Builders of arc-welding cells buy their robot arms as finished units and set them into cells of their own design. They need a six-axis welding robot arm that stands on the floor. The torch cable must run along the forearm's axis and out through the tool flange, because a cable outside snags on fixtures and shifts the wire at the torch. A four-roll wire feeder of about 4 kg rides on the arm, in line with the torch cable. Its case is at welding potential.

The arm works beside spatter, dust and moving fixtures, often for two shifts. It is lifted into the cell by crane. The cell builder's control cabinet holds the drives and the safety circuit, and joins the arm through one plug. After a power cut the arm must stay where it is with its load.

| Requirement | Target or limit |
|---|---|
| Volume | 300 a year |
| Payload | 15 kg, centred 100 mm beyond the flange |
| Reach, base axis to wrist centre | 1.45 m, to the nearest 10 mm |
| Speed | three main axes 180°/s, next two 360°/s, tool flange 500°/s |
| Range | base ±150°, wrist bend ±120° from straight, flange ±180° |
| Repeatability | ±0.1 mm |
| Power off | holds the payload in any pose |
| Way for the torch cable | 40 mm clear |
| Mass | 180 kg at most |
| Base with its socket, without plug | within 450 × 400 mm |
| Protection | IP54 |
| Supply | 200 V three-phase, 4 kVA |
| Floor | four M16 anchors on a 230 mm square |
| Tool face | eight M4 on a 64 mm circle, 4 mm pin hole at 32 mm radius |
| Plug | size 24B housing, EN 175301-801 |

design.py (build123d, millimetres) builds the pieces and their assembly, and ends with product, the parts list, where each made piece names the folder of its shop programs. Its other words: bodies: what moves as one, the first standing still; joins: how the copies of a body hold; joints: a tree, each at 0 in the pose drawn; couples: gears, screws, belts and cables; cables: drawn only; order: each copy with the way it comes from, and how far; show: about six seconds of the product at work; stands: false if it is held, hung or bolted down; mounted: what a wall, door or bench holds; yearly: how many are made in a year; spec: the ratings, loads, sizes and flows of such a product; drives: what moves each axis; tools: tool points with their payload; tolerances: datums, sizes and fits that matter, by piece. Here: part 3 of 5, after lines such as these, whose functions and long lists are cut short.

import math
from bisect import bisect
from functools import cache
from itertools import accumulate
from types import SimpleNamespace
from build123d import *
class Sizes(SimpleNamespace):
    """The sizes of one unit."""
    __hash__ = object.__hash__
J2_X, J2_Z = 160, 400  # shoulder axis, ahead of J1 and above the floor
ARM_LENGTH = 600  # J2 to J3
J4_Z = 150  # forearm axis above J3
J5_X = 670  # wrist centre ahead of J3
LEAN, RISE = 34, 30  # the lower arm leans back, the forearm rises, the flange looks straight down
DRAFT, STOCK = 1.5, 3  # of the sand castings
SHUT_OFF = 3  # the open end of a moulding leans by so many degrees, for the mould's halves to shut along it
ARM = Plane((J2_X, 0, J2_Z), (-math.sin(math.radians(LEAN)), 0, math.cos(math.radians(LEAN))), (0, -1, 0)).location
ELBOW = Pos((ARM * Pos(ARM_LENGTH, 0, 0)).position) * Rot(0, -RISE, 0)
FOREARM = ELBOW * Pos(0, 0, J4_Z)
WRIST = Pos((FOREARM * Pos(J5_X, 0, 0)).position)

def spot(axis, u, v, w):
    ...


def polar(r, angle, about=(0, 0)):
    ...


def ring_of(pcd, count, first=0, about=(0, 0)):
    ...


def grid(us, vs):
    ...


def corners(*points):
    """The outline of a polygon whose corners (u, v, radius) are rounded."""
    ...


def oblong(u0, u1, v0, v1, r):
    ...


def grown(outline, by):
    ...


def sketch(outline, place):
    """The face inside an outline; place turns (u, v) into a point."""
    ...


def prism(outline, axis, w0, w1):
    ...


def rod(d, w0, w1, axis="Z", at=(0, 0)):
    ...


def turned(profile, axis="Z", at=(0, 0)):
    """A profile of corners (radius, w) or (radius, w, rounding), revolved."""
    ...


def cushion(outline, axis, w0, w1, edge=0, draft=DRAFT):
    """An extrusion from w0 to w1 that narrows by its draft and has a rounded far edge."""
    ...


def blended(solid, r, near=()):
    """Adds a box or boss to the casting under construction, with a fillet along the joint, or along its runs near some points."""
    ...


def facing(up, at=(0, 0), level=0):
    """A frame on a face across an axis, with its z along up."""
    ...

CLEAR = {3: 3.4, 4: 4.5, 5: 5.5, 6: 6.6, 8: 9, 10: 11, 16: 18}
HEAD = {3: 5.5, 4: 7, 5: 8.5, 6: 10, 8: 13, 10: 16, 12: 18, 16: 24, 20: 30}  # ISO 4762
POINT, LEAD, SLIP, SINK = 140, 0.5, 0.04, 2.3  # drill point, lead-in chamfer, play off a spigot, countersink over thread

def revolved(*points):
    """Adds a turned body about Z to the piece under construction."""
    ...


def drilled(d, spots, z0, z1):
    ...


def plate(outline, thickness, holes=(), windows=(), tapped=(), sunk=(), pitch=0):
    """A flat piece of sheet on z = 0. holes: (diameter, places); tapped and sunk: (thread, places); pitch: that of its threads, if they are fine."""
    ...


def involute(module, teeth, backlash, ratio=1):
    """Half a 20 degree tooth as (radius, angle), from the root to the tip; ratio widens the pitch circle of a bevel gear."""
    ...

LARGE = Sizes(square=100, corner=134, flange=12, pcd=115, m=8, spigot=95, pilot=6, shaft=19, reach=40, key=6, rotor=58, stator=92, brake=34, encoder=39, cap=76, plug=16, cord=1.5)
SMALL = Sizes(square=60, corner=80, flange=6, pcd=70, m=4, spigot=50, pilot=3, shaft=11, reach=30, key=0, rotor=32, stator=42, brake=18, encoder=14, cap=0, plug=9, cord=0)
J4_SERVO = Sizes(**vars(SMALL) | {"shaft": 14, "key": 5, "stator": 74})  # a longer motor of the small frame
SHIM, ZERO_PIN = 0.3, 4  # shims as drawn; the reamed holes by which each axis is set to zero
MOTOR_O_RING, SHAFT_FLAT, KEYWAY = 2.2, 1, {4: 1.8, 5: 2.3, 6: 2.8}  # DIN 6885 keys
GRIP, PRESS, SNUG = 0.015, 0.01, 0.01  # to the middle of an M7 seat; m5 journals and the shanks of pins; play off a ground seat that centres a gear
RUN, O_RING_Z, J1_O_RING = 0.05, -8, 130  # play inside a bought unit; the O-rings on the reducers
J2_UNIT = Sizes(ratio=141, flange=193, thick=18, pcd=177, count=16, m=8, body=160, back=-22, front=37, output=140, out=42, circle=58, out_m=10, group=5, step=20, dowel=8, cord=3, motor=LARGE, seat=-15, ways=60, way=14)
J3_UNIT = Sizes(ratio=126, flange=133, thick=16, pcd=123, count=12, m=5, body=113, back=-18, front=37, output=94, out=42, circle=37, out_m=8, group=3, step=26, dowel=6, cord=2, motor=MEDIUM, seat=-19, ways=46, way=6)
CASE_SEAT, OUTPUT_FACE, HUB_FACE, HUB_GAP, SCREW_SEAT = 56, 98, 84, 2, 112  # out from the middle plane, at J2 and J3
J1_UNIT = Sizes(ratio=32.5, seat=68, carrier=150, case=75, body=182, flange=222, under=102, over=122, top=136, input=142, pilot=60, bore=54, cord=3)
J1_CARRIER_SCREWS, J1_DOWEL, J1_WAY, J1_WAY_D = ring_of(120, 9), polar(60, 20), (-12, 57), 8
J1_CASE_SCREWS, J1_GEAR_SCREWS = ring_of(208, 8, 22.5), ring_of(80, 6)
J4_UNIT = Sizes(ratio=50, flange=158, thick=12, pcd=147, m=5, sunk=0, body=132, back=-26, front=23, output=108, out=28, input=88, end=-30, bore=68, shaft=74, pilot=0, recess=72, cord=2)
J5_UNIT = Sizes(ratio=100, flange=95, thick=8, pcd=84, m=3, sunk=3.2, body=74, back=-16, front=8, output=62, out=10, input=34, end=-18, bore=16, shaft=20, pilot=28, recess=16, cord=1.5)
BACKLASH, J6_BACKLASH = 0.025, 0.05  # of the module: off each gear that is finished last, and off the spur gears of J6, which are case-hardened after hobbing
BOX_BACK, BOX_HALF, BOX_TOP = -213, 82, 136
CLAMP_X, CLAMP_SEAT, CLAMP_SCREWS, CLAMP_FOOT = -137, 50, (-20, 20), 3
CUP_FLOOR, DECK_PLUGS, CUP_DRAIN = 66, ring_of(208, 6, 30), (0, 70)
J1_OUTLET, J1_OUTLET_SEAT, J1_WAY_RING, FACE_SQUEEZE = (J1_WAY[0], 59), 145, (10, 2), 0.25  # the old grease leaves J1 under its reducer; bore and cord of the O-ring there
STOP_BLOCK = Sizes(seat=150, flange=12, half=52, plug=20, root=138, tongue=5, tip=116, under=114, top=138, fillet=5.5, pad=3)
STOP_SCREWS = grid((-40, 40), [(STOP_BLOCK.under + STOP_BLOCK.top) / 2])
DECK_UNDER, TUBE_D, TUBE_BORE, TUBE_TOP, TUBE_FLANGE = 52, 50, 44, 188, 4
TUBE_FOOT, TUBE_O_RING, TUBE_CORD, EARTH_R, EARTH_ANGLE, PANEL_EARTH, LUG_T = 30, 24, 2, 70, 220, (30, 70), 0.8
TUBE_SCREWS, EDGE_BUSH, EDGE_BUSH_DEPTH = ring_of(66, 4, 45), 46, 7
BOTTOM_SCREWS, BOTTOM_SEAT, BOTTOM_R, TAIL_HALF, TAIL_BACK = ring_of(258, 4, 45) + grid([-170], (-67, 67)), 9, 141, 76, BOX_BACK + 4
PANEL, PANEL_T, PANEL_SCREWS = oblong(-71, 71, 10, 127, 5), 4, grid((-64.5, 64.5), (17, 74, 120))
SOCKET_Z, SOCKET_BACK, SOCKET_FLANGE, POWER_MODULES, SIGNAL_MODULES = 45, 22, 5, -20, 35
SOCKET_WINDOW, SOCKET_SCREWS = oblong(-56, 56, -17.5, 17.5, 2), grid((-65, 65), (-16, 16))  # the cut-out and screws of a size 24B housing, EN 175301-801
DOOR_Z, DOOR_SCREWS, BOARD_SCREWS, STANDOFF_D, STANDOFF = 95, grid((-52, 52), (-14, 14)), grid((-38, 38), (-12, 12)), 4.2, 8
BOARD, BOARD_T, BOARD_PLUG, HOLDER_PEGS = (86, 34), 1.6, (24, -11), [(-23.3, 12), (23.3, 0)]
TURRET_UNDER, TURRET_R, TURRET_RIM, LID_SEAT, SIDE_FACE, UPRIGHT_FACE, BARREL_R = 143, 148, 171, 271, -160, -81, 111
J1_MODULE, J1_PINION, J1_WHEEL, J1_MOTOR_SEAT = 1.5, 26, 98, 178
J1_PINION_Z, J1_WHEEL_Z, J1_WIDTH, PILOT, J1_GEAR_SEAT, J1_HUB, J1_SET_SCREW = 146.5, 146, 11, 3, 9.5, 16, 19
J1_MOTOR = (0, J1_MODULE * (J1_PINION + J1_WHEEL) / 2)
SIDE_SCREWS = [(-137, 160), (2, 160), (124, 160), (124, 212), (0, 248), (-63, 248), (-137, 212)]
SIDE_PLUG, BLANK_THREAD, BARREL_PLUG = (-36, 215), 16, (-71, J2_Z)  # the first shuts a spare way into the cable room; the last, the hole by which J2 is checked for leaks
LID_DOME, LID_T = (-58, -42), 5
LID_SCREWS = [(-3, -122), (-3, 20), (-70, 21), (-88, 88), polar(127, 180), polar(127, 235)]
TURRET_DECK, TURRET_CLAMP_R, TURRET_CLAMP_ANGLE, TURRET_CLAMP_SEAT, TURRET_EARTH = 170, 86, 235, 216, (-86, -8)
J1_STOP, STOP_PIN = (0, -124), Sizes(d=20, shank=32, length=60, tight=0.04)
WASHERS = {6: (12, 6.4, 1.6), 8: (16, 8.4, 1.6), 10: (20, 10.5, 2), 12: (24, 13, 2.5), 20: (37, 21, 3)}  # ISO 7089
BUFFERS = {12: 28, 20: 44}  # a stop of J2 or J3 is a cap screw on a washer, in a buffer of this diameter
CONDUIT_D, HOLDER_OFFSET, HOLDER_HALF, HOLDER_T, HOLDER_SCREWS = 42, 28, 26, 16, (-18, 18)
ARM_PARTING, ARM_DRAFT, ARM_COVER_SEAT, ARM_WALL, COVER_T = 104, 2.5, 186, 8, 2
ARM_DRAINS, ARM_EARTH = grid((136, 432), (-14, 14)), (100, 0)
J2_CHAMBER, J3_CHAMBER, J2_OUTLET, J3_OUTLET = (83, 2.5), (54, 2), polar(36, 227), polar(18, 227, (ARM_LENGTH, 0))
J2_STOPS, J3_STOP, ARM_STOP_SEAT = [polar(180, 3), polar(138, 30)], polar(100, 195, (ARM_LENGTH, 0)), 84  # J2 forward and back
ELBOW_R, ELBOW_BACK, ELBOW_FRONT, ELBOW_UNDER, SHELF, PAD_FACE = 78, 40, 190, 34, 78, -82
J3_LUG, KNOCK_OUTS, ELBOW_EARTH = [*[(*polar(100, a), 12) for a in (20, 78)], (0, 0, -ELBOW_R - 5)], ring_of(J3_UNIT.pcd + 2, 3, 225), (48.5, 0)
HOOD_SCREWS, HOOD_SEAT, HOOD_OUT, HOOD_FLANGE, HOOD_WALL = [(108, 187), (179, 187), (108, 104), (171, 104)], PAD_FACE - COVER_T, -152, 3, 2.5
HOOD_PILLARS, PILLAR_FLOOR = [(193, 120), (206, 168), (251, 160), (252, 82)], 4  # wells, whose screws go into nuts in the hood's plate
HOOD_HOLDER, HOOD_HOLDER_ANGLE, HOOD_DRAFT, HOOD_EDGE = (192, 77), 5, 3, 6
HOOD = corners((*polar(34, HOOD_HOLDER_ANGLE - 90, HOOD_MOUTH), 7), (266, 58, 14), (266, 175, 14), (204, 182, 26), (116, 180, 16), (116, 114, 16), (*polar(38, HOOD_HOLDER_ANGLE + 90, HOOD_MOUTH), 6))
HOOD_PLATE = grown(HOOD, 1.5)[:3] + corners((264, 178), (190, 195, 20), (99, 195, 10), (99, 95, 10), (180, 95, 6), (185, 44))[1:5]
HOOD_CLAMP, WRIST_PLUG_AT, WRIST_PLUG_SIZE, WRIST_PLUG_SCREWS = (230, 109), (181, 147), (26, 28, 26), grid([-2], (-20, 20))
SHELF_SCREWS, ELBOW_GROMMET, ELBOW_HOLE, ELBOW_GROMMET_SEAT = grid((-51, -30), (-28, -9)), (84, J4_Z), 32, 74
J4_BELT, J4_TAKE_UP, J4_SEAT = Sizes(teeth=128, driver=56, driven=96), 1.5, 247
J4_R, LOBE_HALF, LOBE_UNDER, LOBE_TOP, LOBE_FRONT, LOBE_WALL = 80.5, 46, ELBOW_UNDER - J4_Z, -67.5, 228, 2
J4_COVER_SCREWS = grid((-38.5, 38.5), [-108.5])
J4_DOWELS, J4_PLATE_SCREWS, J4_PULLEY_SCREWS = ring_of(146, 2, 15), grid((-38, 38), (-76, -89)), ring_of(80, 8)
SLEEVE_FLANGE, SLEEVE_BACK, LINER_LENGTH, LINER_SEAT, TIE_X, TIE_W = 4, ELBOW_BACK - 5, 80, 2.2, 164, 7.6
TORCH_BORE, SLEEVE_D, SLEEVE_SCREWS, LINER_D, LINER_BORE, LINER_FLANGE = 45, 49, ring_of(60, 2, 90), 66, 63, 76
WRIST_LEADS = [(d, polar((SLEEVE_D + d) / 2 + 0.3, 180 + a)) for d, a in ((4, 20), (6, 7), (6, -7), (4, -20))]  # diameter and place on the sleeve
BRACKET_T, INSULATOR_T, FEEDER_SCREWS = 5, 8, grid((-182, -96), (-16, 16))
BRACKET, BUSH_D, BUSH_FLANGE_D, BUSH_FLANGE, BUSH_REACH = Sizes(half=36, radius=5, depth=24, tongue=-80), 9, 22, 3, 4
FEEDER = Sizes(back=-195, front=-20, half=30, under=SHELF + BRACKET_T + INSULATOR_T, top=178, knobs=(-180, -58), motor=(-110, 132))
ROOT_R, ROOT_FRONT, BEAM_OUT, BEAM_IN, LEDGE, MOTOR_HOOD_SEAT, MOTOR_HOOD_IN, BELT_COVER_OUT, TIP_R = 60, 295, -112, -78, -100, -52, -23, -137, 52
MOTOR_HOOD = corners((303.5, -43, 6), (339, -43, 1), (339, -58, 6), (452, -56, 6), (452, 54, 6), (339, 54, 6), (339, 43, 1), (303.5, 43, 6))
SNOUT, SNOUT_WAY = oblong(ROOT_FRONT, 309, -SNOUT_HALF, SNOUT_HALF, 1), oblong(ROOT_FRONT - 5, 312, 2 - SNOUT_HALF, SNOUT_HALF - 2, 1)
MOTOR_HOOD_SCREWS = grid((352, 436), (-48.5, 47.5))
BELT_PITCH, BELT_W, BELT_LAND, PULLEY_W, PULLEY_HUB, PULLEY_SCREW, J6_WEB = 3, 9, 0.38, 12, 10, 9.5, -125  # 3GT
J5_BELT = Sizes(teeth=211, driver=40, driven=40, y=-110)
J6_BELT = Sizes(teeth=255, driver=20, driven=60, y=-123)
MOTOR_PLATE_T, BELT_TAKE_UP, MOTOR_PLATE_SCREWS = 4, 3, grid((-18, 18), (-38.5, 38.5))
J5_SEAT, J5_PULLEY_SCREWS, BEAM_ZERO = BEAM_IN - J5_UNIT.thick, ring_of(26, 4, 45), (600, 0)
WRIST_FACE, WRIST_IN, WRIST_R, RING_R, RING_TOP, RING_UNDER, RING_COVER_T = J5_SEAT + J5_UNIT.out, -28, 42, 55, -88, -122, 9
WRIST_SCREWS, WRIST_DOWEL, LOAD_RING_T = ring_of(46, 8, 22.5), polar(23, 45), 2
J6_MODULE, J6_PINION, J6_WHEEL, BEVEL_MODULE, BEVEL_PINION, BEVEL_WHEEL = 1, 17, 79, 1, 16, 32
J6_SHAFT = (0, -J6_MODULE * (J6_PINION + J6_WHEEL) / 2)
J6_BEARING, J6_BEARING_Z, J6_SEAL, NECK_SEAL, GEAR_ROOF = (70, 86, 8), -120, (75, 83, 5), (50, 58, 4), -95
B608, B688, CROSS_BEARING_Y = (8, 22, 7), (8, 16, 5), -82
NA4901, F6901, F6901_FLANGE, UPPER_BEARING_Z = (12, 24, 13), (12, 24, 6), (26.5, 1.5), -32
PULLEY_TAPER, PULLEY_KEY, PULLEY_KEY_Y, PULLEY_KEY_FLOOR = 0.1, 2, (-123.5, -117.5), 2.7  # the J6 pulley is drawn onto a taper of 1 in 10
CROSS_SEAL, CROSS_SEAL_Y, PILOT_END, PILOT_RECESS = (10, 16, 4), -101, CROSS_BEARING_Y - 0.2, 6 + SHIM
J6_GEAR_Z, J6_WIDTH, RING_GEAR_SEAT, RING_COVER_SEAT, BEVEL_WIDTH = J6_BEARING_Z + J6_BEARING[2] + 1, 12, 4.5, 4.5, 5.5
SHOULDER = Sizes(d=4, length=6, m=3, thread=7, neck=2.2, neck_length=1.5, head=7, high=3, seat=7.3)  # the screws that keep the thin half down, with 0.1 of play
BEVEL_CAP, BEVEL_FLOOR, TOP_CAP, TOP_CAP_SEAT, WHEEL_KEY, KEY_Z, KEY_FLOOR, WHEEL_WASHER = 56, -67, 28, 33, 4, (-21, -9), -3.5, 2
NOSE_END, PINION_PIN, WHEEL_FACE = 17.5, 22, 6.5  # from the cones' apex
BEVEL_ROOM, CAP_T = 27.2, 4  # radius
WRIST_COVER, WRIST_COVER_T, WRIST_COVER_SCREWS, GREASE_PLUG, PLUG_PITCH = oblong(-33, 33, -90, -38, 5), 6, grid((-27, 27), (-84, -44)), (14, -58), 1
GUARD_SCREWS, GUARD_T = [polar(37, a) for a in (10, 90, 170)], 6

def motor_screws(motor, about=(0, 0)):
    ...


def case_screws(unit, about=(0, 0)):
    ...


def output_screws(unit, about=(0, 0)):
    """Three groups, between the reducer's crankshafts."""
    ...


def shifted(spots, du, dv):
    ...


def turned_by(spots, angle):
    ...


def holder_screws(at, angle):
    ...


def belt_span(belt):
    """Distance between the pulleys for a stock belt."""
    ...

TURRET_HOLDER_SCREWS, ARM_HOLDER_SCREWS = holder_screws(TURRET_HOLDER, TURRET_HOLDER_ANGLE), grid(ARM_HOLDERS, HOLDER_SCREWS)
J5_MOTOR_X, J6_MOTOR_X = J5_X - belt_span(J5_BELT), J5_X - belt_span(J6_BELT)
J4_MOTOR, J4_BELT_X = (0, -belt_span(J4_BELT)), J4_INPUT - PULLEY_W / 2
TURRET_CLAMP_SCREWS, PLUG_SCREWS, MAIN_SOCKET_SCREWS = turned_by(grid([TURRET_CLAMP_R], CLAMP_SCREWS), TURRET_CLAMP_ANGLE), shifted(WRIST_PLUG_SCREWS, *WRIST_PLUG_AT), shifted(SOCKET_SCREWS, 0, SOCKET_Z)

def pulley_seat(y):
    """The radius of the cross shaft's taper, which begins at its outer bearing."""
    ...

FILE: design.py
def make_motor_plate():
    """Slides in its slots to tension the belt."""
    slots = [[(x - BELT_TAKE_UP, y, CLEAR[4] / 2), (x + BELT_TAKE_UP, y, CLEAR[4] / 2)] for x, y in MOTOR_PLATE_SCREWS]
    return plate(oblong(-30, 30, -44.5, 44.5, 4), MOTOR_PLATE_T, [(SMALL.spigot + 0.2, [(0, 0)])], slots, [(SMALL.m, motor_screws(SMALL))])


def make_j4_motor_plate():
    """Slides in its slots to tension the belt; z = 0 on the elbow housing."""
    half, (_, axis), (x, y) = LOBE_HALF - LOBE_WALL - 0.8, J4_MOTOR, J4_COVER_SCREWS[1]
    side = [(x - 8, axis - 30, 1), (x - 6, y + 9, 4), (half, y + 9, 2), (half, axis + 30, 3)]
    slots = [[(u, v - J4_TAKE_UP, CLEAR[4] / 2), (u, v + J4_TAKE_UP, CLEAR[4] / 2)] for u, v in J4_PLATE_SCREWS]
    return plate(corners(*side, *[(-u, v, r) for u, v, r in side[::-1]]), MOTOR_PLATE_T, [(J4_SERVO.spigot + 0.2, [J4_MOTOR])], slots, [(J4_SERVO.m, motor_screws(J4_SERVO, J4_MOTOR))])


def make_load_ring():
    """Spreads the load of the wrist's screws over the casting."""
    return plate([(0, 0, BEVEL_ROOM - 0.2)], LOAD_RING_T, [(38, [(0, 0)]), (CLEAR[4], WRIST_SCREWS)])


def make_wrist_cover():
    """Grease goes in at its plug, and through the open bearings of the upright shaft to the vent behind each mesh."""
    return plate(WRIST_COVER, WRIST_COVER_T, tapped=[(8, [GREASE_PLUG])], sunk=[(3, WRIST_COVER_SCREWS)], pitch=PLUG_PITCH)


def make_feeder_bracket():
    """A channel under the feeder, whose tongue lies on the elbow; z = 0 is the web's underside."""
    t, half, inner = BRACKET_T, BRACKET.half, BRACKET.half + BRACKET.radius
    wall = corners((half - t, 0), (inner, 0, BRACKET.radius), (inner, t - BRACKET.depth), (inner + t, t - BRACKET.depth), (inner + t, t, BRACKET.radius + t), (half - t, t))
    with BuildPart() as bracket:
        add(prism(wall, "X", FEEDER.back, BRACKET.tongue))
        mirror(about=Plane.XZ)
        add(prism(corners((FEEDER.back, -half), (FEEDER.front, -half, 5), (FEEDER.front, half, 5), (FEEDER.back, half)), "Z", 0, t))
        drilled(CLEAR[6], SHELF_SCREWS, 0, t)
        drilled(BUSH_D + 0.2, FEEDER_SCREWS, 0, t)
    return bracket.part


# ---------------------------------------------------------------- plastic hoods and guard
def cable_hood_shell(wall):
    """Upright walls under a roof that slopes toward one corner."""
    slope = corners((-70, -150, 5), (-70, 141, 5), (HOOD_OUT, 63, 40), (HOOD_OUT, -150, 5))
    with BuildPart() as shell:
        add(cushion(grown(HOOD, -wall), "Y", HOOD_SEAT, HOOD_OUT - 1, draft=HOOD_DRAFT))
        add(Rot(Y=-24) * prism(grown(slope, -wall), "X", 0, 400), mode=Mode.INTERSECT)
        fillet(edges(Select.NEW), HOOD_EDGE - wall)
    return shell.part


def cable_hood_skin():
    with BuildPart() as skin:
        add(prism(HOOD_PLATE, "Y", HOOD_SEAT, HOOD_SEAT - HOOD_FLANGE))
        blended(cable_hood_shell(0), HOOD_WALL / 2)
        add([cushion([(*p, 5.2)], "Y", HOOD_OUT, HOOD_SEAT - PILLAR_FLOOR, draft=1) for p in HOOD_PILLARS], mode=Mode.SUBTRACT)
    return skin.part


def hollow(room, pillars, seat, r):
    """The inside of a hood that stands on the plane seat: its room less its pillars, which run into walls and roof with a fillet."""
    with BuildPart() as inside:
        add(room)
        add(pillars, mode=Mode.SUBTRACT)
        fillet([e for e in edges(Select.NEW) if abs(seat.to_local_coords(e @ 0.5).Z) > r], r)
    return inside.part


def make_cable_hood():
    """Goes on over the conduit's holder, and covers the harness on its way into the elbow."""
    room = hollow(cable_hood_shell(HOOD_WALL), [cushion([(*p, 7.4)], "Y", HOOD_OUT, HOOD_SEAT, draft=1) for p in HOOD_PILLARS], Plane(facing("+Y", level=HOOD_SEAT)), HOOD_WALL / 4)
    notch = shifted(turned_by(oblong(-HOLDER_T, HOLDER_T / 2, -HOLDER_HALF - 0.8, HOLDER_HALF + 0.8, 1), HOOD_HOLDER_ANGLE), *HOOD_HOLDER)
    with BuildPart() as hood:
        add(cable_hood_skin())
        add([room, cushion(notch, "Y", HOOD_SEAT, HOOD_SEAT - HOLDER_OFFSET - HOLDER_HALF - 0.3, draft=0.6)], mode=Mode.SUBTRACT)
        add([rod(CLEAR[m], HOOD_SEAT, HOOD_SEAT - PILLAR_FLOOR, "Y", p) for m, spots in ((5, HOOD_SCREWS), (4, HOOD_PILLARS)) for p in spots], mode=Mode.SUBTRACT)
    return hood.part


def motor_hood_skin():
    with BuildPart() as skin:
        add(cushion(MOTOR_HOOD, "Y", MOTOR_HOOD_SEAT, MOTOR_HOOD_IN, 3, 1))
        add(cushion(SNOUT, "Y", MOTOR_HOOD_SEAT, MOTOR_HOOD_IN, draft=1))
        split(bisect_by=Plane((ROOT_FRONT, MOTOR_HOOD_SEAT, 0), z_dir=(*polar(1, -SHUT_OFF), 0)))  # end of the snout
        add([cushion([(*p, 4.7)], "Y", MOTOR_HOOD_IN, MOTOR_HOOD_SEAT + HOOD_FLANGE, draft=1) for p in MOTOR_HOOD_SCREWS], mode=Mode.SUBTRACT)
    return skin.part


def make_motor_hood():
    """Closes the wrist motors' room. Its snout is a channel, open down to the rim, which is lowered over the leads after they are plugged in."""
    pillars = [cushion([(x, z, 6.7), (x, 1.2 * z, 6.7)], "Y", MOTOR_HOOD_IN, MOTOR_HOOD_SEAT, draft=1) for x, z in MOTOR_HOOD_SCREWS]
    with BuildPart() as hood:
        add(motor_hood_skin())
        add(cushion(grown(MOTOR_HOOD, -2), "Y", MOTOR_HOOD_SEAT, MOTOR_HOOD_IN - 2, 1, 1).cut(*pillars), mode=Mode.SUBTRACT)
        add([cushion(SNOUT_WAY, "Y", MOTOR_HOOD_SEAT, MOTOR_HOOD_IN - 2, draft=1), *[rod(CLEAR[4], MOTOR_HOOD_SEAT, MOTOR_HOOD_SEAT + HOOD_FLANGE, "Y", p) for p in MOTOR_HOOD_SCREWS]], mode=Mode.SUBTRACT)
    return hood.part


LOBE = oblong(-LOBE_HALF, LOBE_HALF, LOBE_UNDER, -40, 10)
LOBE_END = Plane((ELBOW_FRONT, 0, LOBE_TOP)).rotated((0, -SHUT_OFF, 0))  # the side walls end here, on a narrow land


def j4_belt_cover_skin():
    with BuildPart() as skin:
        add(cushion(LOBE, "X", ELBOW_FRONT, LOBE_FRONT, 5, 0.5))
        split(bisect_by=LOBE_END, keep=Keep.BOTTOM)
        add([cushion([(*p, 4.6)], "X", LOBE_FRONT, ELBOW_FRONT + HOOD_FLANGE, draft=0.5) for p in J4_COVER_SCREWS], mode=Mode.SUBTRACT)
    return skin.part

def make_j4_belt_cover():
    """Closes the notch of the gear case."""
    pillars = [cushion(grown(oblong(*sorted((y, 1.2 * y)), z - 8, z, 0), 6.6), "X", LOBE_FRONT, ELBOW_FRONT, draft=0.5) for y, z in J4_COVER_SCREWS]
    with BuildPart() as cover:
        add(j4_belt_cover_skin())
        add(hollow(cushion(grown(LOBE, -LOBE_WALL), "X", ELBOW_FRONT, LOBE_FRONT - LOBE_WALL, 3, 0.5), pillars, Plane.YZ.offset(ELBOW_FRONT), LOBE_WALL / 2), mode=Mode.SUBTRACT)
        add(cushion([(0, 0, J4_R + 0.3)], "X", ELBOW_FRONT - STOCK, J4_SEAT), mode=Mode.SUBTRACT)
        add([rod(CLEAR[4], ELBOW_FRONT, ELBOW_FRONT + HOOD_FLANGE, "X", p) for p in J4_COVER_SCREWS], mode=Mode.SUBTRACT)
    return cover.part


def make_cable_guard():
    """The rim and the shield that the torch cable rubs on; z = 0 on the wrist's ring."""
    wall = WRIST_IN - 0.5
    with BuildPart() as guard:
        add(turned([(26, 0), (45, 0), (45, GUARD_T, 2), (26, GUARD_T, 3)]))
        add(prism(oblong(-50, 50, -50, wall, 0), "Z", 0, GUARD_T), mode=Mode.SUBTRACT)
        add([prism(corners((wall, 0), (-10, 0), (-10, GUARD_T), (wall + 4, 54, 2), (wall, 54)), "X", x, x + 4) for x in (-29, 25)])
        add(prism(oblong(-29, 29, 0, 54, 0), "Y", wall, wall + HOOD_WALL).cut(rod(52, 0, GUARD_T + 4)))
        drilled(CLEAR[3], GUARD_SCREWS, 0, GUARD_T)
    return guard.part


# ---------------------------------------------------------------- bought pieces
@cache
def make_screw(kind, m, length):
    """ISO 4762 cap, ISO 7380 button, ISO 10642 countersunk or ISO 4026 set screw."""
    r, tip = m / 2, [(0, -length), (m / 2, -length, 0.12 * m)]
    head = {"ISO4762": [(r, 0), (HEAD[m] / 2, 0), (HEAD[m] / 2, m, 0.08 * m), (0, m)],
            "ISO7380": [(r, 0), (0.95 * m, 0), (0.95 * m, 0.08 * m), (0.85 * m, 0.24 * m), (0.64 * m, 0.43 * m), (0.38 * m, 0.55 * m), (0, 0.55 * m)],
            "ISO10642": [(r, -0.62 * m), (1.12 * m, 0), (0, 0)], "ISO4026": [(r, 0), (0, 0)]}[kind]
    with BuildPart() as screw:
        revolved(*tip, *head)
        with BuildSketch(Plane.XY.offset(head[-1][1])):
            RegularPolygon({"ISO4762": 0.4, "ISO4026": 0.25}.get(kind, 0.3) * m, 6, major_radius=False)
        extrude(amount=-0.42 * m, mode=Mode.SUBTRACT)
    return screw.part


def make_shoulder_screw():
    """z = 0 on the end of the shoulder."""
    s = SHOULDER
    with BuildPart() as screw:
        revolved((0, -s.thread), (s.m / 2, -s.thread, 0.3), (s.m / 2, -s.neck_length), (s.neck / 2, -s.neck_length), (s.neck / 2, 0), (s.d / 2, 0, 0.12), (s.d / 2, s.length),
                 (s.head / 2, s.length), (s.head / 2, s.length + s.high, 0.3), (0, s.length + s.high))
        with BuildSketch(Plane.XY.offset(s.length + s.high)):
            RegularPolygon(1, 6, major_radius=False)
        extrude(amount=-s.high / 2, mode=Mode.SUBTRACT)
    return screw.part


def make_dowel(d, length):
    with BuildPart() as dowel:
        revolved((0, 0), (d / 2, 0, d / 10), (d / 2, length, d / 10), (0, length))
    return dowel.part


def make_diamond_pin(d, shank, head):
    """Its round shank lies below z = 0; its head is relieved along x, and locates along y only."""
    with BuildPart() as pin:
        revolved((0, -shank), ((d + PRESS) / 2, -shank, d / 10), ((d + PRESS) / 2, 0), ((d - SLIP) / 2, 0), ((d - SLIP) / 2, head, d / 10), (0, head))
        add(rod(2 * d, 0, head).cut(prism(corners((0.38 * d, 0), (0, 0.76 * d), (-0.38 * d, 0), (0, -0.76 * d)), "Z", 0, head)), mode=Mode.SUBTRACT)
    return pin.part


def make_sleeve(d, bore, z0, z1):
    """A washer, a shim or a stand-off."""
    with BuildPart() as sleeve:
        revolved((bore / 2, z0), (d / 2, z0), (d / 2, z1), (bore / 2, z1))
    return sleeve.part


def make_washer(m):
    d, bore, t = WASHERS[m]
    return make_sleeve(d, bore, 0, t)


def make_bearing_ring(size, outer, flange=None):
    """A ring of a rolling bearing; in the large ones the row of balls or rollers is drawn as a ridge on the inner ring."""
    d, od, width = size
    r, rise, edge = d / 2 + (od - d) * (0.16 if d < 20 else 0.22) + (RUN if outer else 0), (od - d) / 10, (od if outer else d) / 2
    row = [(r, width / 2 - rise), (r + rise, width / 2), (r, width / 2 + rise)] if d >= 20 else []
    with BuildPart() as ring:
        revolved((edge, 0, 0.3), (r, 0), *row, (r, width), (edge, width, 0.3))
        if flange:
            revolved((r, width - flange[1]), (flange[0] / 2, width - flange[1]), (flange[0] / 2, width), (r, width))
    return ring.part


def make_key(size, ends):
    """DIN 6885 A, along x, on z = 0; ends: the centres of its round ends."""
    with BuildPart() as key:
        with BuildSketch():
            SlotCenterToCenter(ends[1] - ends[0], size)
        extrude(amount=size)
        chamfer(key.edges().filter_by(Plane.XY), 0.2)
    return key.part


def make_spring_pin(d, length):
    """ISO 8752."""
    r, bore, taper = d / 2, 0.3 * d, 0.2 * d
    with BuildPart() as pin:
        revolved((bore, -length), (r - taper / 2, -length), (r, taper - length), (r, -taper), (r - taper / 2, 0), (bore, 0))
        add(prism(oblong(-0.06 * d, 0.06 * d, -d, 0, 0), "Z", -length, 0), mode=Mode.SUBTRACT)
    return pin.part


def make_shaft_seal(size):
    """The air side lies on z = 0."""
    r, room, width = size[0] / 2, (size[1] - size[0]) / 2, size[2]
    section = ((0.9, 0), (1, 0.1), (1, 1), (0.72, 1), (0.72, 0.3), (0.36, 0.3), (0.36, 0.95), (0.2, 0.95), (0, 0.72), (0.16, 0.28), (0.16, 0))
    with BuildPart() as seal:
        revolved(*[(r + a * room, b * width) for a, b in section])
    return seal.part


def o_ring(d, cord):
    """Bore and cord of the ring for a groove in a spigot of diameter d."""
    return round(d - 1.6 * cord, 1), cord


def groove(d, cord, z):
    return [(d / 2 - SLIP / 2, z - 0.68 * cord), (o_ring(d, cord)[0] / 2, z - 0.68 * cord), (o_ring(d, cord)[0] / 2, z + 0.68 * cord), (d / 2 - SLIP / 2, z + 0.68 * cord)] if cord else []


def make_o_ring(bore, cord):
    with BuildPart() as ring:
        Torus((bore + cord) / 2, cord / 2)
    return ring.part


def make_end_cap(d, width):
    with BuildPart() as cap:
        revolved((0, 0), (d / 2, 0), (d / 2, -width, LEAD), (d / 2 - 1.5, -width), (d / 2 - 1.5, -1.5), (0, -1.5))
    return cap.part


def make_grommet(d, leads):
    """Seals round each of its leads: (diameter, place)."""
    with BuildPart() as grommet:
        revolved((0, -6), (d / 2, -6, LEAD), (d / 2, 0), (d / 2 + 3, 0), (d / 2 + 3, 3, 1), (0, 3))
        for bore, at in leads:
            drilled(bore, [at], -6, 3)
    return grommet.part


def make_buffer(m):
    """Is stretched over the head of a stop screw; z = 0 under the washer."""
    t, bore = WASHERS[m][2], HEAD[m] - 0.5
    with BuildPart() as buffer:
        revolved((bore / 2, t), (BUFFERS[m] / 2, t), (BUFFERS[m] / 2, t + m, 1), (bore / 2, t + m))
    return buffer.part


def make_stop_pad():
    """z = 0 on the tongue of the stop block."""
    with BuildPart() as pad:
        add(prism(oblong(-7, 7, -11, 11, 1), "Z", 0, STOP_BLOCK.pad))
    return pad.part


def make_edge_bush():
    """Keeps the harness off a mouth of the cable tube, which is at z = 0."""
    bore, r = TUBE_BORE / 2 - 0.5, TUBE_D / 2 - 0.5
    with BuildPart() as bush:
        add(turned([(bore, 1 - EDGE_BUSH_DEPTH), (EDGE_BUSH / 2, 1 - EDGE_BUSH_DEPTH), (EDGE_BUSH / 2, 0), (r, 0), (r, 4, 0.5), (bore, 4, 2.4)]))
    return bush.part


def make_blanking_plug():
    """z = 0 on the wall."""
    with BuildPart() as plug:
        revolved((0, -8), (BLANK_THREAD / 2, -8, LEAD), (BLANK_THREAD / 2, 0), (0, 0))
        with BuildSketch():
            RegularPolygon(9.5, 6, major_radius=False)
        extrude(amount=3)
    return plug.part


def make_lock_nut():
    with BuildPart() as nut:
        with BuildSketch():
            RegularPolygon(9.5, 6, major_radius=False)
            Circle(BLANK_THREAD / 2, mode=Mode.SUBTRACT)
        extrude(amount=-3)
    return nut.part


def make_lead_tie():
    """Binds the wrist's leads to the guide sleeve."""
    band = [(0, 0, SLEEVE_D / 2), *[(*at, d / 2) for d, at in WRIST_LEADS[::-1]]]
    with BuildPart() as tie:
        add([prism(grown(band, 1.5), "Z", -TIE_W / 2, TIE_W / 2), prism(oblong(-5, 5, SLEEVE_D / 2, SLEEVE_D / 2 + 6, 1), "Z", -TIE_W / 2 - 1.5, TIE_W / 2 + 1.5)])
        add(prism(band, "Z", -TIE_W, TIE_W), mode=Mode.SUBTRACT)
    return tie.part


def make_clinch_nut():
    """M4; its shank lies below z = 0."""
    with BuildPart() as nut:
        revolved((2, -0.9), (2.7, -0.9), (2.7, 0), (3.95, 0), (3.95, 2), (2, 2))
    return nut.part


def make_earth_lug():
    """The wire leaves along x."""
    with BuildPart() as lug:
        add([prism([(0, 0, 4.25), (8, 0, 1.7)], "Z", 0, LUG_T), rod(4, 7, 17, "X", (0, 2.2))])
        drilled(4.3, [(0, 0)], 0, LUG_T)
    return lug.part


def make_grease_nipple():
    with BuildPart() as nipple:
        revolved((0, -5.5), (3, -5.5, 0.6), (3, 3), (2.45, 4.4), (2.45, 5.8), (3.25, 6.8), (3.25, 7.9), (1.6, 10.5), (0, 10.5))
        with BuildSketch():
            RegularPolygon(3.5, 6, major_radius=False, rotation=30)
        extrude(amount=3)
        drilled(2.5, [(0, 0)], -5.5, 3)
    return nipple.part


def make_eye_bolt():
    """DIN 580 M8."""
    with BuildPart() as eye:
        revolved((0, -13), (4, -13, 0.8), (4, 0), (10, 0), (10, 3), (6, 6), (0, 6))
        with Locations(Location((0, 0, 18.5), (90, 0, 0))):
            Torus(14, 4)
    return eye.part


def make_conduit_holder():
    """z = 0 on the cover; the conduit runs along x. Its two halves are drawn as one."""
    with BuildPart() as holder:
        add(prism(oblong(-HOLDER_HALF, HOLDER_HALF, -HOLDER_OFFSET - HOLDER_HALF, 0, 0.5), "X", -HOLDER_T / 2, HOLDER_T / 2))
        add(rod(CONDUIT_D, -HOLDER_T, HOLDER_T, "X", (0, -HOLDER_OFFSET)), mode=Mode.SUBTRACT)
        drilled(5, holder_screws((0, 0), 0), -10, 0)
    return holder.part


def make_harness_clamp(d, height):
    """A block with a lined bore for a bundle; z = 0 on its seat, and the leads run along x. Its two halves are drawn as one."""
    half, top = CLAMP_SCREWS[1] + 5, height + d / 2 + 2.5
    with BuildPart() as clamp:
        add([prism(oblong(-half, half, 0, CLAMP_FOOT, 0), "X", -5, 5), prism(corners((-15, 0), (15, 0), (15, top, 8), (-15, top, 8)), "X", -5, 5)])
        add(rod(d, -5, 5, "X", (0, height)), mode=Mode.SUBTRACT)
        drilled(CLEAR[4], grid([0], CLAMP_SCREWS), 0, CLAMP_FOOT)
    return clamp.part


def make_main_socket():
    """A bulkhead housing with its frame of modules, a key, and the four pins that the plug's levers take; z = 0 on the panel."""
    with BuildPart() as socket:
        add([prism(oblong(-70, 70, -21.5, 21.5, 4), "Z", 0, SOCKET_FLANGE), prism(oblong(-60, 60, -21.5, 21.5, 5), "Z", 0, 28), prism(oblong(-53, 53, -16, 16, 2), "Z", -SOCKET_BACK, 0)])
        add([rod(5, -25, 25, "Y", (x, 20)) for x in (-45, 45)])
        add(prism(SOCKET_WINDOW, "Z", 14, 28).cut(prism(oblong(-57, -52, -3, 3, 0), "Z", 14, 26)), mode=Mode.SUBTRACT)
        drilled(CLEAR[4], SOCKET_SCREWS, 0, SOCKET_FLANGE)
    return socket.part


def make_wrist_connector():
    """Parts the leads of J4 to J6 in the cable hood; z = 0 on its seat, and the leads run along x. Plug and socket are drawn as one block."""
    (length, width, height), (x, y) = WRIST_PLUG_SIZE, WRIST_PLUG_SCREWS[1]
    with BuildPart() as connector:
        add([prism(oblong(-length / 2, length / 2, -width / 2, width / 2, 1), "Z", 0, height), prism([(x, -y, 5), (x, y, 5)], "Z", 0, CLAMP_FOOT)])
        drilled(CLEAR[4], WRIST_PLUG_SCREWS, 0, CLAMP_FOOT)
    return connector.part


def make_insulating_bush():
    with BuildPart() as bush:
        revolved((3.1, -BRACKET_T - BUSH_REACH), (BUSH_D / 2, -BRACKET_T - BUSH_REACH, 0.3), (BUSH_D / 2, 0), (BUSH_FLANGE_D / 2, 0), (BUSH_FLANGE_D / 2, BUSH_FLANGE), (3.1, BUSH_FLANGE))
    return bush.part


def make_wire_feeder():
    """Four-roll feeder: its case, the pressure knobs, the gear motor, the wire inlet and the socket of the torch cable."""
    f = FEEDER
    with BuildPart() as feeder:
        add(prism(oblong(f.back, f.front, f.under, f.top, 5), "Y", -f.half, f.half))
        chamfer(feeder.edges().group_by(Axis.Y)[0], 2)
        add(prism(oblong(f.back + 26, f.front - 50, f.under + 32, f.top - 6, 6), "Y", -f.half - 3, -f.half))  # lid of the rolls
        add([turned([(0, f.top), (6, f.top), (6, f.top + 6), (11, f.top + 6), (11, f.top + 30, 3), (0, f.top + 30)], "Z", (x, -15)) for x in f.knobs])
        add(turned([(0, f.half), (38, f.half), (38, f.half + 22, 3), (30, f.half + 22), (30, f.half + 86, 4), (0, f.half + 86)], "Y", f.motor))
        add(turned([(0, f.back - 10), (7, f.back - 10), (7, f.front), (24, f.front), (24, f.front + 12), (19, f.front + 12), (19, f.front + 28, 2), (0, f.front + 28)], "X", (0, J4_Z)))
        add(rod(26, f.front + 12, f.front + 28, "X", (0, J4_Z)), mode=Mode.SUBTRACT)
        drilled(6, FEEDER_SCREWS, f.under, f.under + 13)
    return feeder.part


# ---------------------------------------------------------------- servo motors: z = 0 on the flange, the shaft points to +z, the plugs to +x
def motor_case(motor, z0, z1):
    """The square case, with its corners cleared for the screws."""
    half, relief = motor.square / 2, HEAD[motor.m] / 2 + 1.5
    neck = motor.pcd / math.sqrt(8) - relief
    quarter = [(half, -neck, 2), (half, neck, 2), (neck, neck, relief)]
    return prism(corners(*[p for k in range(4) for p in turned_by(quarter, 90 * k)]), "Z", z0, z1)


def plug_place(motor, encoder):
    """Foot (x, z) of the power plug, or of the encoder's."""
    return ((motor.cap or motor.square) / 2, -motor.stator - motor.brake - motor.encoder / 2) if encoder else (motor.square / 2, -motor.stator - motor.brake / 2)


def plug(motor, encoder):
    (x, z), half = plug_place(motor, encoder), 0.4 * (motor.encoder if encoder else motor.brake)
    return prism(oblong(-motor.plug, motor.plug, z - half, z + half, 2), "X", x - 4, x + motor.plug)


def keyway(motor, z0, z1):
    return prism(oblong(0, motor.shaft / 2 + KEYWAY[motor.key], -motor.key / 2, motor.key / 2, 0), "Z", z0, z1)


@cache
def make_stator(motor):
    half, r = motor.square / 2, motor.shaft / 2 + RUN
    with BuildPart() as stator:
        add(prism(oblong(-half, half, -half, half, 0), "Z", -motor.flange, 0) & rod(motor.corner, -motor.flange, 0))
        add(motor_case(motor, -motor.stator, -motor.flange))
        revolved((0, 0), (motor.spigot / 2 - SLIP / 2, 0), *groove(motor.spigot, motor.cord, MOTOR_O_RING), (motor.spigot / 2 - SLIP / 2, motor.pilot, 0.2), (0, motor.pilot))
        add([rod(2 * r, -motor.stator, motor.pilot), rod(motor.rotor + 1, 8 - motor.stator, -motor.flange - 2)], mode=Mode.SUBTRACT)
        drilled(CLEAR[motor.m], motor_screws(motor), -motor.flange, 0)
    return stator.part


@cache
def make_rotor(motor):
    r, back, front, tail = motor.shaft / 2, 8 - motor.stator + RUN, -motor.flange - 2 - RUN, -motor.stator - motor.brake - 6
    with BuildPart() as rotor:
        revolved((0, tail), (r, tail), (r, back), (r + 3, back), (r + 3, back + 2), (motor.rotor / 2, back + 2), (motor.rotor / 2, front - 2), (r + 3, front - 2), (r + 3, front), (r, front), (r, motor.reach, LEAD), (0, motor.reach))
        if motor.key:
            add(prism(oblong(0, r + KEYWAY[motor.key] - 0.3, -motor.key / 2, motor.key / 2, 0), "Z", 9, motor.reach - 3))
        else:
            add(prism(oblong(r - SHAFT_FLAT, r + 1, -r, r, 0), "Z", motor.pilot + 2, motor.reach), mode=Mode.SUBTRACT)
    return rotor.part


@cache
def make_brake(motor):
    back = -motor.stator - motor.brake
    with BuildPart() as brake:
        add([motor_case(motor, back, -motor.stator), plug(motor, False)])
        drilled(motor.shaft + 1, [(0, 0)], back, -motor.stator)
    return brake.part


@cache
def make_encoder(motor):
    front = -motor.stator - motor.brake
    with BuildPart() as encoder:
        add(rod(motor.cap, front - motor.encoder, front) if motor.cap else motor_case(motor, front - motor.encoder, front))
        chamfer(encoder.edges().group_by(Axis.Z)[0], 5 if motor.cap else 1)
        add(plug(motor, True))
        drilled(motor.shaft + 1, [(0, 0)], front - 7, front)
    return encoder.part


# ---------------------------------------------------------------- reducers: three parts each, which hold each other as their bearings do
def outside_of(unit, back, seat, top, front, z):
    """Body and flange of a reducer's case, with the O-ring's groove at z."""
    r, flange = unit.body / 2 - SLIP / 2, unit.flange / 2
    ring = groove(unit.body, unit.cord, z)
    return [(r, back, LEAD), *(ring if z < seat else []), (r, seat), (flange, seat), (flange, top), *([(r, top), *(ring if z > top else []), (r, front, LEAD)] if front > top else [])]


def race(r, rise, z0, z1, play=0):
    return [(r + play, z0 - play), (r + rise + play, z0 - play), (r + rise + play, z1 + play), (r + play, z1 + play)]


def make_j1_case():
    u, r = J1_UNIT, J1_UNIT.carrier / 2 - SLIP / 2
    with BuildPart() as case:
        revolved((r + RUN, u.case), *outside_of(u, u.case, u.under, u.over, u.top, J1_O_RING), (r + RUN, u.top), *race(r, 4, 88, 122, RUN)[::-1])
        drilled(CLEAR[8], J1_CASE_SCREWS, u.under, u.over)
    return case.part


def make_j1_carrier():
    u, r = J1_UNIT, J1_UNIT.carrier / 2 - SLIP / 2
    with BuildPart() as carrier:
        revolved((u.bore / 2, u.seat, 1), (r, u.seat, LEAD), *race(r, 4, 88, 122), (r, u.top - 7), (36 + RUN, u.top - 7), *race(36, 4, 100, 112, RUN)[::-1], (36 + RUN, 84 - RUN), (u.bore / 2, 84 - RUN))
        drilled(10, J1_CARRIER_SCREWS, u.seat, u.seat + 22)
        drilled(8, [J1_DOWEL], u.seat, u.seat + 12)
        drilled(J1_WAY_D, [J1_WAY], u.seat, u.top)
    return carrier.part


def make_j1_input():
    u = J1_UNIT
    with BuildPart() as sleeve:
        revolved((u.bore / 2, 84), (36, 84), *race(36, 4, 100, 112), (36, u.input - 12), (47, u.input - 12), (47, u.input), (u.pilot / 2, u.input), (u.pilot / 2, u.input - PILOT - 1), (u.bore / 2, u.input - PILOT - 1))
        drilled(5, J1_GEAR_SCREWS, u.input - 12, u.input)
    return sleeve.part


def make_cycloid_case(unit):
    r = unit.output / 2 - SLIP / 2
    with BuildPart() as case:
        revolved((r + RUN, unit.back), *outside_of(unit, unit.back, 0, unit.thick, unit.front, O_RING_Z), (r + RUN, unit.front), *race(r, 4, -4, 26, RUN)[::-1])
        drilled(CLEAR[unit.m], case_screws(unit), 0, unit.thick)
    return case.part


def make_cycloid_output(unit):
    r, hub = unit.output / 2 - SLIP / 2, unit.motor.shaft / 2 + 7
    with BuildPart() as output:
        revolved((hub + RUN, unit.back + 1), (r, unit.back + 1), *race(r, 4, -4, 26), (r, unit.out, LEAD), (0, unit.out), (0, 30 + RUN), (hub + RUN, 30 + RUN), *race(hub, 3, 6, 14, RUN)[::-1])
        drilled(unit.out_m, output_screws(unit), unit.out - 19, unit.out)
        drilled(unit.dowel, [(unit.circle, 0)], unit.out - 10, unit.out)
        drilled(unit.way, ring_of(unit.ways, 3), unit.back, unit.out)
    return output.part


def make_cycloid_input(unit):
    """The input gear's sleeve takes the motor's keyed shaft."""
    motor, face = unit.motor, -CASE_SEAT - unit.seat
    r, mouth, floor = motor.shaft / 2, face + 7, face + motor.reach + 1
    with BuildPart() as gear:
        revolved((0, floor), (r, floor), (r, mouth, LEAD), (r + 7, mouth, LEAD), *race(r + 7, 3, 6, 14), (r + 7, 30), (0, 30))
        add(keyway(motor, mouth, floor), mode=Mode.SUBTRACT)
    return gear.part


def make_wave_case(unit):
    r, hub, shaft = unit.output / 2 - SLIP / 2, unit.input / 2, unit.shaft / 2
    with BuildPart() as case:
        revolved((hub + RUN, unit.back), *outside_of(unit, unit.back, 0, unit.thick, unit.front, O_RING_Z), (r + RUN, unit.front), *race(r, 2.5, 0, 4, RUN)[::-1], (r + RUN, -2 - RUN),
                 (shaft + 1, -2 - RUN), (shaft + 1, unit.end + 14 + RUN), *race(hub, 4, unit.end + 10, unit.end + 14, RUN)[2::-1])
        drilled(CLEAR[unit.m], case_screws(unit), 0, unit.thick)
        if unit.sunk:
            drilled(HEAD[unit.m] + 0.5, case_screws(unit), unit.thick - unit.sunk, unit.thick)
    return case.part


def make_wave_output(unit, m, screws, pin, dowel):
    r, mouth, shaft = unit.output / 2 - SLIP / 2, (unit.pilot or unit.bore) / 2, unit.shaft / 2 + RUN
    with BuildPart() as output:
        revolved((shaft, -2), (r, -2), *race(r, 2.5, 0, 4), (r, unit.out, LEAD), (mouth, unit.out), (mouth, unit.out - PILOT_RECESS), (shaft, unit.out - PILOT_RECESS))
        drilled(m, screws, unit.out - 2 * m - 1, unit.out)
        drilled(pin, [dowel], unit.out - pin - 1, unit.out)
    return output.part


def make_wave_input(unit, screws):
    bore, hub, shaft = unit.bore / 2, unit.input / 2, unit.shaft / 2
    recess = [(bore, unit.end + 2.5), (unit.recess / 2, unit.end + 2.5)] if unit.recess > unit.bore else []
    with BuildPart() as wave:
        revolved(*recess, (unit.recess / 2, unit.end), (hub, unit.end), *race(hub, 4, unit.end + 10, unit.end + 14)[:3], (shaft, unit.end + 14), (shaft, unit.out - 6.5), (bore, unit.out - 6.5))
        drilled(3, screws, unit.end, unit.end + 8)
    return wave.part


# ---------------------------------------------------------------- belts, pulleys and bevel gears
# The round teeth of belts and pulleys are drawn with straight flanks
def pitch_radius(teeth):
    return teeth * BELT_PITCH / math.tau


def make_belt(belt):
    """The driven pulley is at the origin, with a tooth on +x; the driver lies toward -x."""
    span, big, small = belt_span(belt), pitch_radius(belt.driven), pitch_radius(belt.driver)
    turn = math.pi / 2 + math.asin((big - small) / span)
    run, half = span * math.sin(turn), belt.teeth * BELT_PITCH / 2

    def at(s, depth):
        side, s = math.copysign(1, s), abs(s)
        along = min(max(s - big * turn, 0), run)
        centre, r, angle = (0, big, min(s / big, turn)) if along < run else (-span, small, math.pi - (half - s) / small)
        along %= run
        return centre + (r - depth) * math.cos(angle) - along * math.sin(turn), side * ((r - depth) * math.sin(angle) + along * math.cos(turn)), -BELT_W / 2

    teeth = [at(k * BELT_PITCH + u, BELT_LAND + depth) for k in range(-(belt.teeth // 2), belt.teeth - belt.teeth // 2) for u, depth in ((-0.9, 0), (-0.45, 1.1), (0.45, 1.1), (0.9, 0))]
    back = sketch([(0, 0, big + 0.8), (-span, 0, small + 0.8)], lambda x, y: Vector(x, y, -BELT_W / 2))
    with BuildPart() as loop:
        extrude(Face(back.outer_wire(), [Wire.make_polygon(teeth)]), amount=BELT_W, dir=(0, 0, 1))
    return loop.part


def toothed_rim(teeth, first=0, flange=1):
    """Adds a pulley, centred on z = 0, with a groove at the angle first and flanges of that thickness."""
    r, half, step = pitch_radius(teeth) - BELT_LAND, PULLEY_W / 2, 360 / teeth
    flanks = [polar(r - depth, first + k * step + math.degrees(u / r)) for k in range(teeth) for u, depth in ((-1.05, 0), (-0.65, 1.28), (0.65, 1.28), (1.05, 0))]
    extrude(Face(Wire.make_polygon([(*p, flange - half) for p in flanks])), amount=PULLEY_W - 2 * flange, dir=(0, 0, 1))
    if flange:
        add([rod(2 * r + 4, -half, flange - half), rod(2 * r + 4, half - flange, half)])


def make_motor_pulley(belt, screw):
    """screw: the z of its set screw, which lies in a hub, or at 0 between the teeth."""
    with BuildPart() as pulley:
        toothed_rim(belt.driver)
        if screw:
            add(rod(2 * PULLEY_HUB, -PULLEY_W / 2, screw - 3.5))
        add([rod(SMALL.shaft, -20, 20), rod(4, 0, pitch_radius(belt.driver) + 1, "X", (0, screw))], mode=Mode.SUBTRACT)
    return pulley.part


def make_j4_motor_pulley():
    """Keyed, with a set screw on +y."""
    with BuildPart() as pulley:
        toothed_rim(J4_BELT.driver)
        add([rod(J4_SERVO.shaft, -PULLEY_W, PULLEY_W), keyway(J4_SERVO, -PULLEY_W, PULLEY_W), rod(4, 0, pitch_radius(J4_BELT.driver) + 1, "Y")], mode=Mode.SUBTRACT)
    return pulley.part


def make_j4_pulley():
    """Screwed to the reducer's input, on +z. It has no flanges, so that the belt slides on."""
    half = PULLEY_W / 2
    with BuildPart() as pulley:
        toothed_rim(J4_BELT.driven, flange=0)
        add(rod(J4_UNIT.recess - SLIP, half, half + 2))
        add(rod(J4_UNIT.bore, -half, half + 2), mode=Mode.SUBTRACT)
        drilled(CLEAR[3], J4_PULLEY_SCREWS, -half, half)
    return pulley.part


def make_j5_pulley():
    """Screwed to the reducer's input, on +z; the outer bearing of the cross shaft finds its place in the bore, and is bonded there."""
    half = PULLEY_W / 2
    with BuildPart() as pulley:
        toothed_rim(J5_BELT.driven)
        add(rod(J5_UNIT.recess - SLIP, half, half + 2))
        add([rod(13, -half, half + 2), rod(B688[1] + SLIP, -half, B688[2] + 0.5 - half)], mode=Mode.SUBTRACT)
        drilled(CLEAR[3], J5_PULLEY_SCREWS, -half, half)
        drilled(6, J5_PULLEY_SCREWS, -half, 3.5 - half)
    return pulley.part


def make_j6_pulley():
    """Its bore is a taper with a keyway. The boss on +z stays just clear of the bearing's inner ring, so that the end screw loads only the taper."""
    half, web = PULLEY_W / 2, J6_WEB - J6_BELT.y
    boss = J5_BELT.y - J6_BELT.y - half - 0.3
    with BuildPart() as pulley:
        toothed_rim(J6_BELT.driven, -RISE)
        add(rod(11, half, boss))
        add(rod(46, -half, web), mode=Mode.SUBTRACT)
        add(turned([(0, web), *[(pulley_seat(J6_BELT.y + z), z) for z in (web, boss)], (0, boss)]), mode=Mode.SUBTRACT)
        add(prism(oblong(0, PULLEY_KEY_FLOOR + PULLEY_KEY + 0.1, -PULLEY_KEY / 2, PULLEY_KEY / 2, 0), "Z", web, boss), mode=Mode.SUBTRACT)
    return pulley.part


def bevel_blank(teeth, mate, face, hub, land, length, first):
    """Adds a bevel gear with the apex of its cone at the origin, between z = face and the land on its hub; first: the angle of a tooth, in pitches."""
    r, high, cone = BEVEL_MODULE * teeth / 2, BEVEL_MODULE * mate / 2, math.atan2(teeth, mate)
    back = lambda rise: (r + rise * math.cos(cone), high - rise * math.sin(cone))
    flank = [(*back(radius - r / math.cos(cone)), angle / math.cos(cone)) for radius, angle in involute(BEVEL_MODULE, teeth, BACKLASH, 1 / math.cos(cone))]
    rays = [polar(radius / z, (k + first) * 360 / teeth + side * math.degrees(angle)) for k in range(teeth) for side in (-1, 1) for radius, z, angle in flank[::-side]]
    toe = 1 - BEVEL_WIDTH / math.hypot(r, high)
    (tip_r, tip_z), (root_r, root_z) = back(0.95 * BEVEL_MODULE), back(-1.6 * BEVEL_MODULE)
    face = face or toe * root_z
    revolved((0, face), (toe * root_r, face), (toe * tip_r, toe * tip_z), (tip_r, tip_z), (root_r, root_z), (root_r, root_z + 1), (hub / 2, root_z + 1), (hub / 2, length - 1), (land / 2, length - 1), (land / 2, length), (0, length))
    add(Solid.make_loft([Wire.make_polygon([(x * z, y * z, z) for x, y in rays]) for z in (high / 2, length + 1)], ruled=True), mode=Mode.INTERSECT)


def make_bevel_pinion():
    """The cross shaft's nose ends behind its teeth."""
    length = J6_SHAFT[1] - CROSS_BEARING_Y - B608[2]
    with BuildPart() as pinion:
        bevel_blank(BEVEL_PINION, BEVEL_WHEEL, 0, 13, 11.6, length, 0.5)
        add([rod(B608[0], NOSE_END - LEAD, length), rod(3, 0, length), rod(2.5, -7, 7, "X", (0, PINION_PIN))], mode=Mode.SUBTRACT)
    return pinion.part


def make_bevel_wheel():
    length, r = -UPPER_BEARING_Z - F6901[2] - SHIM, F6901[0] / 2
    with BuildPart() as wheel:
        bevel_blank(BEVEL_WHEEL, BEVEL_PINION, WHEEL_FACE, 20, 16, length, 0)
        add([rod(2 * r + RUN / 2, 0, length), prism(oblong(-r - KEYWAY[WHEEL_KEY], 0, -WHEEL_KEY / 2, WHEEL_KEY / 2, 0), "Z", 0, length)], mode=Mode.SUBTRACT)
    return wheel.part


# ---------------------------------------------------------------- where things stand
HOME, J2, TIP = Location(), (J2_X, J2_Z), (J5_X, 0)
J1_DRIVE = facing("-Z", J1_MOTOR, J1_MOTOR_SEAT)
J2_DRIVE = facing("-Y", J2, J2_UNIT.seat) * Rot(Z=180)
J3_DRIVE = ELBOW * facing("-Y", level=J3_UNIT.seat) * Rot(Z=90)
J4_DRIVE = FOREARM * facing("+X", J4_MOTOR, ELBOW_FRONT) * Rot(Z=90)
J5_DRIVE = FOREARM * facing("-Y", (J5_MOTOR_X, 0), LEDGE) * Rot(Z=-90)
J6_DRIVE = FOREARM * facing("-Y", (J6_MOTOR_X, 0), LEDGE) * Rot(Z=90)
J1_PINION_AT = Pos(*J1_MOTOR, J1_PINION_Z) * Rot(Z=-90)
J5_ROTOR, J6_ROTOR = J5_DRIVE * Rot(Z=180 / J5_BELT.driver), J6_DRIVE * Rot(Z=180 / J6_BELT.driver)
J4_PULLEY_AT, J5_PULLEY_AT, J6_PULLEY_AT = J4_DRIVE * Pos(Z=J4_BELT_X - ELBOW_FRONT), J5_ROTOR * Pos(Z=LEDGE - J5_BELT.y), J6_ROTOR * Pos(Z=LEDGE - J6_BELT.y)
J2_CASE, J3_CASE = facing("-Y", J2, -CASE_SEAT), ELBOW * facing("-Y", level=-CASE_SEAT)
J2_OUTPUT, J3_OUTPUT = ARM * Pos(0, 0, CASE_SEAT), ARM * Pos(ARM_LENGTH, 0, CASE_SEAT)
J4_CASE, J5_CASE, J5_OUTPUT = FOREARM * facing("+X", level=J4_SEAT), FOREARM * facing("+Y", TIP, J5_SEAT), WRIST * facing("+Y", level=J5_SEAT)
J5_OUTPUT_SCREWS, J5_OUTPUT_DOWEL = [(x, -z) for x, z in WRIST_SCREWS], (WRIST_DOWEL[0], -WRIST_DOWEL[1])
CROSS, UPRIGHT_SHAFT, SCISSOR = WRIST * facing("+Y"), WRIST * Pos(*J6_SHAFT) * Rot(Z=-90), WRIST * Pos(Z=J6_BEARING_Z + J6_BEARING[2])
PANEL_FACE, ARM_FACE, SIDE_COVER_FACE = BOX_BACK - PANEL_T, ARM_COVER_SEAT + COVER_T, SIDE_FACE - COVER_T
STOP_PIN_AT = Pos(*J1_STOP, TURRET_UNDER + STOP_PIN.shank - STOP_PIN.length)
TURRET_CLAMP_AT = Rot(Z=TURRET_CLAMP_ANGLE) * Pos(TURRET_CLAMP_R, 0, TURRET_CLAMP_SEAT)
HOOD_CLAMP_AT = ELBOW * facing("-Y", HOOD_CLAMP, HOOD_SEAT) * Rot(Z=90)

HOOD_HOLDER_AT = ELBOW * facing("+Y", HOOD_HOLDER, HOOD_SEAT) * Rot(Z=-HOOD_HOLDER_ANGLE)
EARTH_LUGS = {"Base": Rot(Z=EARTH_ANGLE) * facing("-Z", (EARTH_R, 0), DECK_UNDER), "Panel": facing("+X", PANEL_EARTH, BOX_BACK) * Rot(Z=180), "Turret": Pos(*TURRET_EARTH, TURRET_DECK - 1) * Rot(Z=-90),
              "Arm": ARM * Pos(*ARM_EARTH, SCREW_SEAT), "Elbow": ELBOW * facing("+Y", ELBOW_EARTH, J3_UNIT.seat) * Rot(Z=-90)}
DOOR = facing("+X", (0, DOOR_Z), PANEL_FACE - COVER_T)


def pinned(up, at, level, datum=(0, 0)):
    """The frame of a diamond pin, with its x away from the spigot or dowel that it works with."""
    axis = up[1]
    return Plane(spot(axis, *at, level), spot(axis, *at, 0) - spot(axis, *datum, 0), spot(axis, 0, 0, 1 if up[0] == "+" else -1)).location


def keyed(ends, floor):
    """The frame of a key in a shaft along z, on a floor across x."""
    return Plane((floor, 0, sum(ends) / 2), (0, 0, 1), (floor, 0, 0)).location


def screws(kind, m, length, frame, up, spots, level, way=0, coat=""):
    """Screws whose heads bear on a face; way: how far they come from, beyond their own length."""
    return Sizes(bought=f"{kind} M{m}x{length} {CLASSES[kind]}{coat}", model=(kind, m, length), places=[frame * facing(up, p, level) for p in spots], travel=length + 2 + way)


def motor_fixing(motor, length, frame, coat=""):
    return screws(CAP, motor.m, length, frame, "-Z", motor_screws(motor), -motor.flange, motor.stator + motor.brake + motor.encoder, coat)


CAP, BUTTON, SUNK, GRUB = "ISO4762", "ISO7380", "ISO10642", "ISO4026"
CLASSES, LOCKED = {CAP: "12.9", BUTTON: "10.9", SUNK: "10.9", GRUB: "45H"}, ", with thread lock"  # a patch to DIN 267-27, which seals the thread too
PATCHED = ", with nylon patch"  # DIN 267-28, where the adhesive would crack a plastic piece
SCREWS = {
    "J1 carrier screw": screws(CAP, 10, 30, HOME, "-Z", J1_CARRIER_SCREWS, DECK_UNDER, 50),
    "Tube screw": screws(CAP, 4, 10, HOME, "-Z", TUBE_SCREWS, DECK_UNDER - TUBE_FLANGE, 50),
    "Clamp screw": screws(CAP, 4, 10, HOME, "-Z", grid([CLAMP_X], CLAMP_SCREWS), CLAMP_SEAT - CLAMP_FOOT, 50),
    "Deck plug": screws(GRUB, 8, 10, HOME, "+Z", DECK_PLUGS, CUP_FLOOR, 80, coat=LOCKED),
    "Bottom screw": screws(BUTTON, 5, 10, HOME, "-Z", BOTTOM_SCREWS, BOTTOM_SEAT - COVER_T, 8),
    "Panel screw": screws(CAP, 5, 12, HOME, "-X", PANEL_SCREWS, PANEL_FACE),
    "Socket screw": screws(CAP, 4, 10, HOME, "-X", MAIN_SOCKET_SCREWS, PANEL_FACE - SOCKET_FLANGE, 25),
    "Base earth screw": screws(CAP, 4, 8, EARTH_LUGS["Base"], "+Z", [(0, 0)], LUG_T, 50),
    "Panel earth screw": screws(CAP, 4, 5, EARTH_LUGS["Panel"], "+Z", [(0, 0)], LUG_T),
    **{f"{name} earth screw": screws(CAP, 4, 8, EARTH_LUGS[name], "+Z", [(0, 0)], LUG_T, 110) for name in ("Turret", "Arm", "Elbow")},
    "Door screw": screws(BUTTON, 4, 6, DOOR, "-Z", DOOR_SCREWS, 0),
    "Board screw": screws(BUTTON, 3, 6, DOOR, "+Z", BOARD_SCREWS, STANDOFF + BOARD_T),
    "J1 case screw": screws(CAP, 8, 35, HOME, "-Z", J1_CASE_SCREWS, J1_UNIT.under, 30),
    "Centre gear screw": screws(CAP, 5, 20, HOME, "+Z", J1_GEAR_SCREWS, J1_UNIT.input + J1_GEAR_SEAT, 20, coat=LOCKED),
    "J1 set screw": screws(GRUB, 5, 6, J1_PINION_AT, "+Y", [(0, J1_SET_SCREW)], LARGE.shaft / 2 + 6, 40, coat=LOCKED),
    "J1 motor screw": motor_fixing(LARGE, 20, J1_DRIVE),
    "J1 vent plug": screws(GRUB, 10, 10, HOME, "+Y", [J1_OUTLET], J1_OUTLET_SEAT, 5, coat=LOCKED),
    "Stop block screw": screws(CAP, 10, 25, HOME, "+Y", STOP_SCREWS, STOP_BLOCK.seat + STOP_BLOCK.flange, coat=LOCKED),
    "Barrel plug": screws(GRUB, 6, 8, HOME, "+X", [BARREL_PLUG], J2_X + BARREL_R - 2.5, 5, coat=LOCKED),
    "Turret clamp screw": screws(CAP, 4, 10, HOME, "+Z", TURRET_CLAMP_SCREWS, TURRET_CLAMP_SEAT + CLAMP_FOOT, 70),
    "J2 case screw": screws(CAP, 8, 30, J2_CASE, "+Z", case_screws(J2_UNIT), J2_UNIT.thick, 20),
    "J2 motor screw": motor_fixing(LARGE, 20, J2_DRIVE),
    "J2 vent plug": screws(GRUB, 8, 10, ARM, "+Z", [J2_OUTLET], SCREW_SEAT, 60, coat=LOCKED),
    "Lid screw": screws(CAP, 5, 12, HOME, "+Z", LID_SCREWS, LID_SEAT + LID_T, 10),
    "Side cover screw": screws(CAP, 5, 12, HOME, "-Y", SIDE_SCREWS, SIDE_COVER_FACE),
    "Turret holder screw": screws(BUTTON, 5, 10, HOME, "-Y", TURRET_HOLDER_SCREWS, SIDE_COVER_FACE),
    "J2 output screw": screws(CAP, 10, 30, ARM, "+Z", output_screws(J2_UNIT), SCREW_SEAT + WASHERS[10][2], 60, coat=LOCKED),  # 60 N m
    "J3 output screw": screws(CAP, 8, 30, ARM, "+Z", output_screws(J3_UNIT, (ARM_LENGTH, 0)), SCREW_SEAT + WASHERS[8][2], 60, coat=LOCKED),  # 34 N m
    "J2 stop screw": screws(CAP, 20, 30, ARM, "-Z", J2_STOPS, ARM_STOP_SEAT - WASHERS[20][2], coat=LOCKED),
    "J3 stop screw": screws(CAP, 12, 20, ARM, "-Z", [J3_STOP], ARM_STOP_SEAT - WASHERS[12][2], coat=LOCKED),
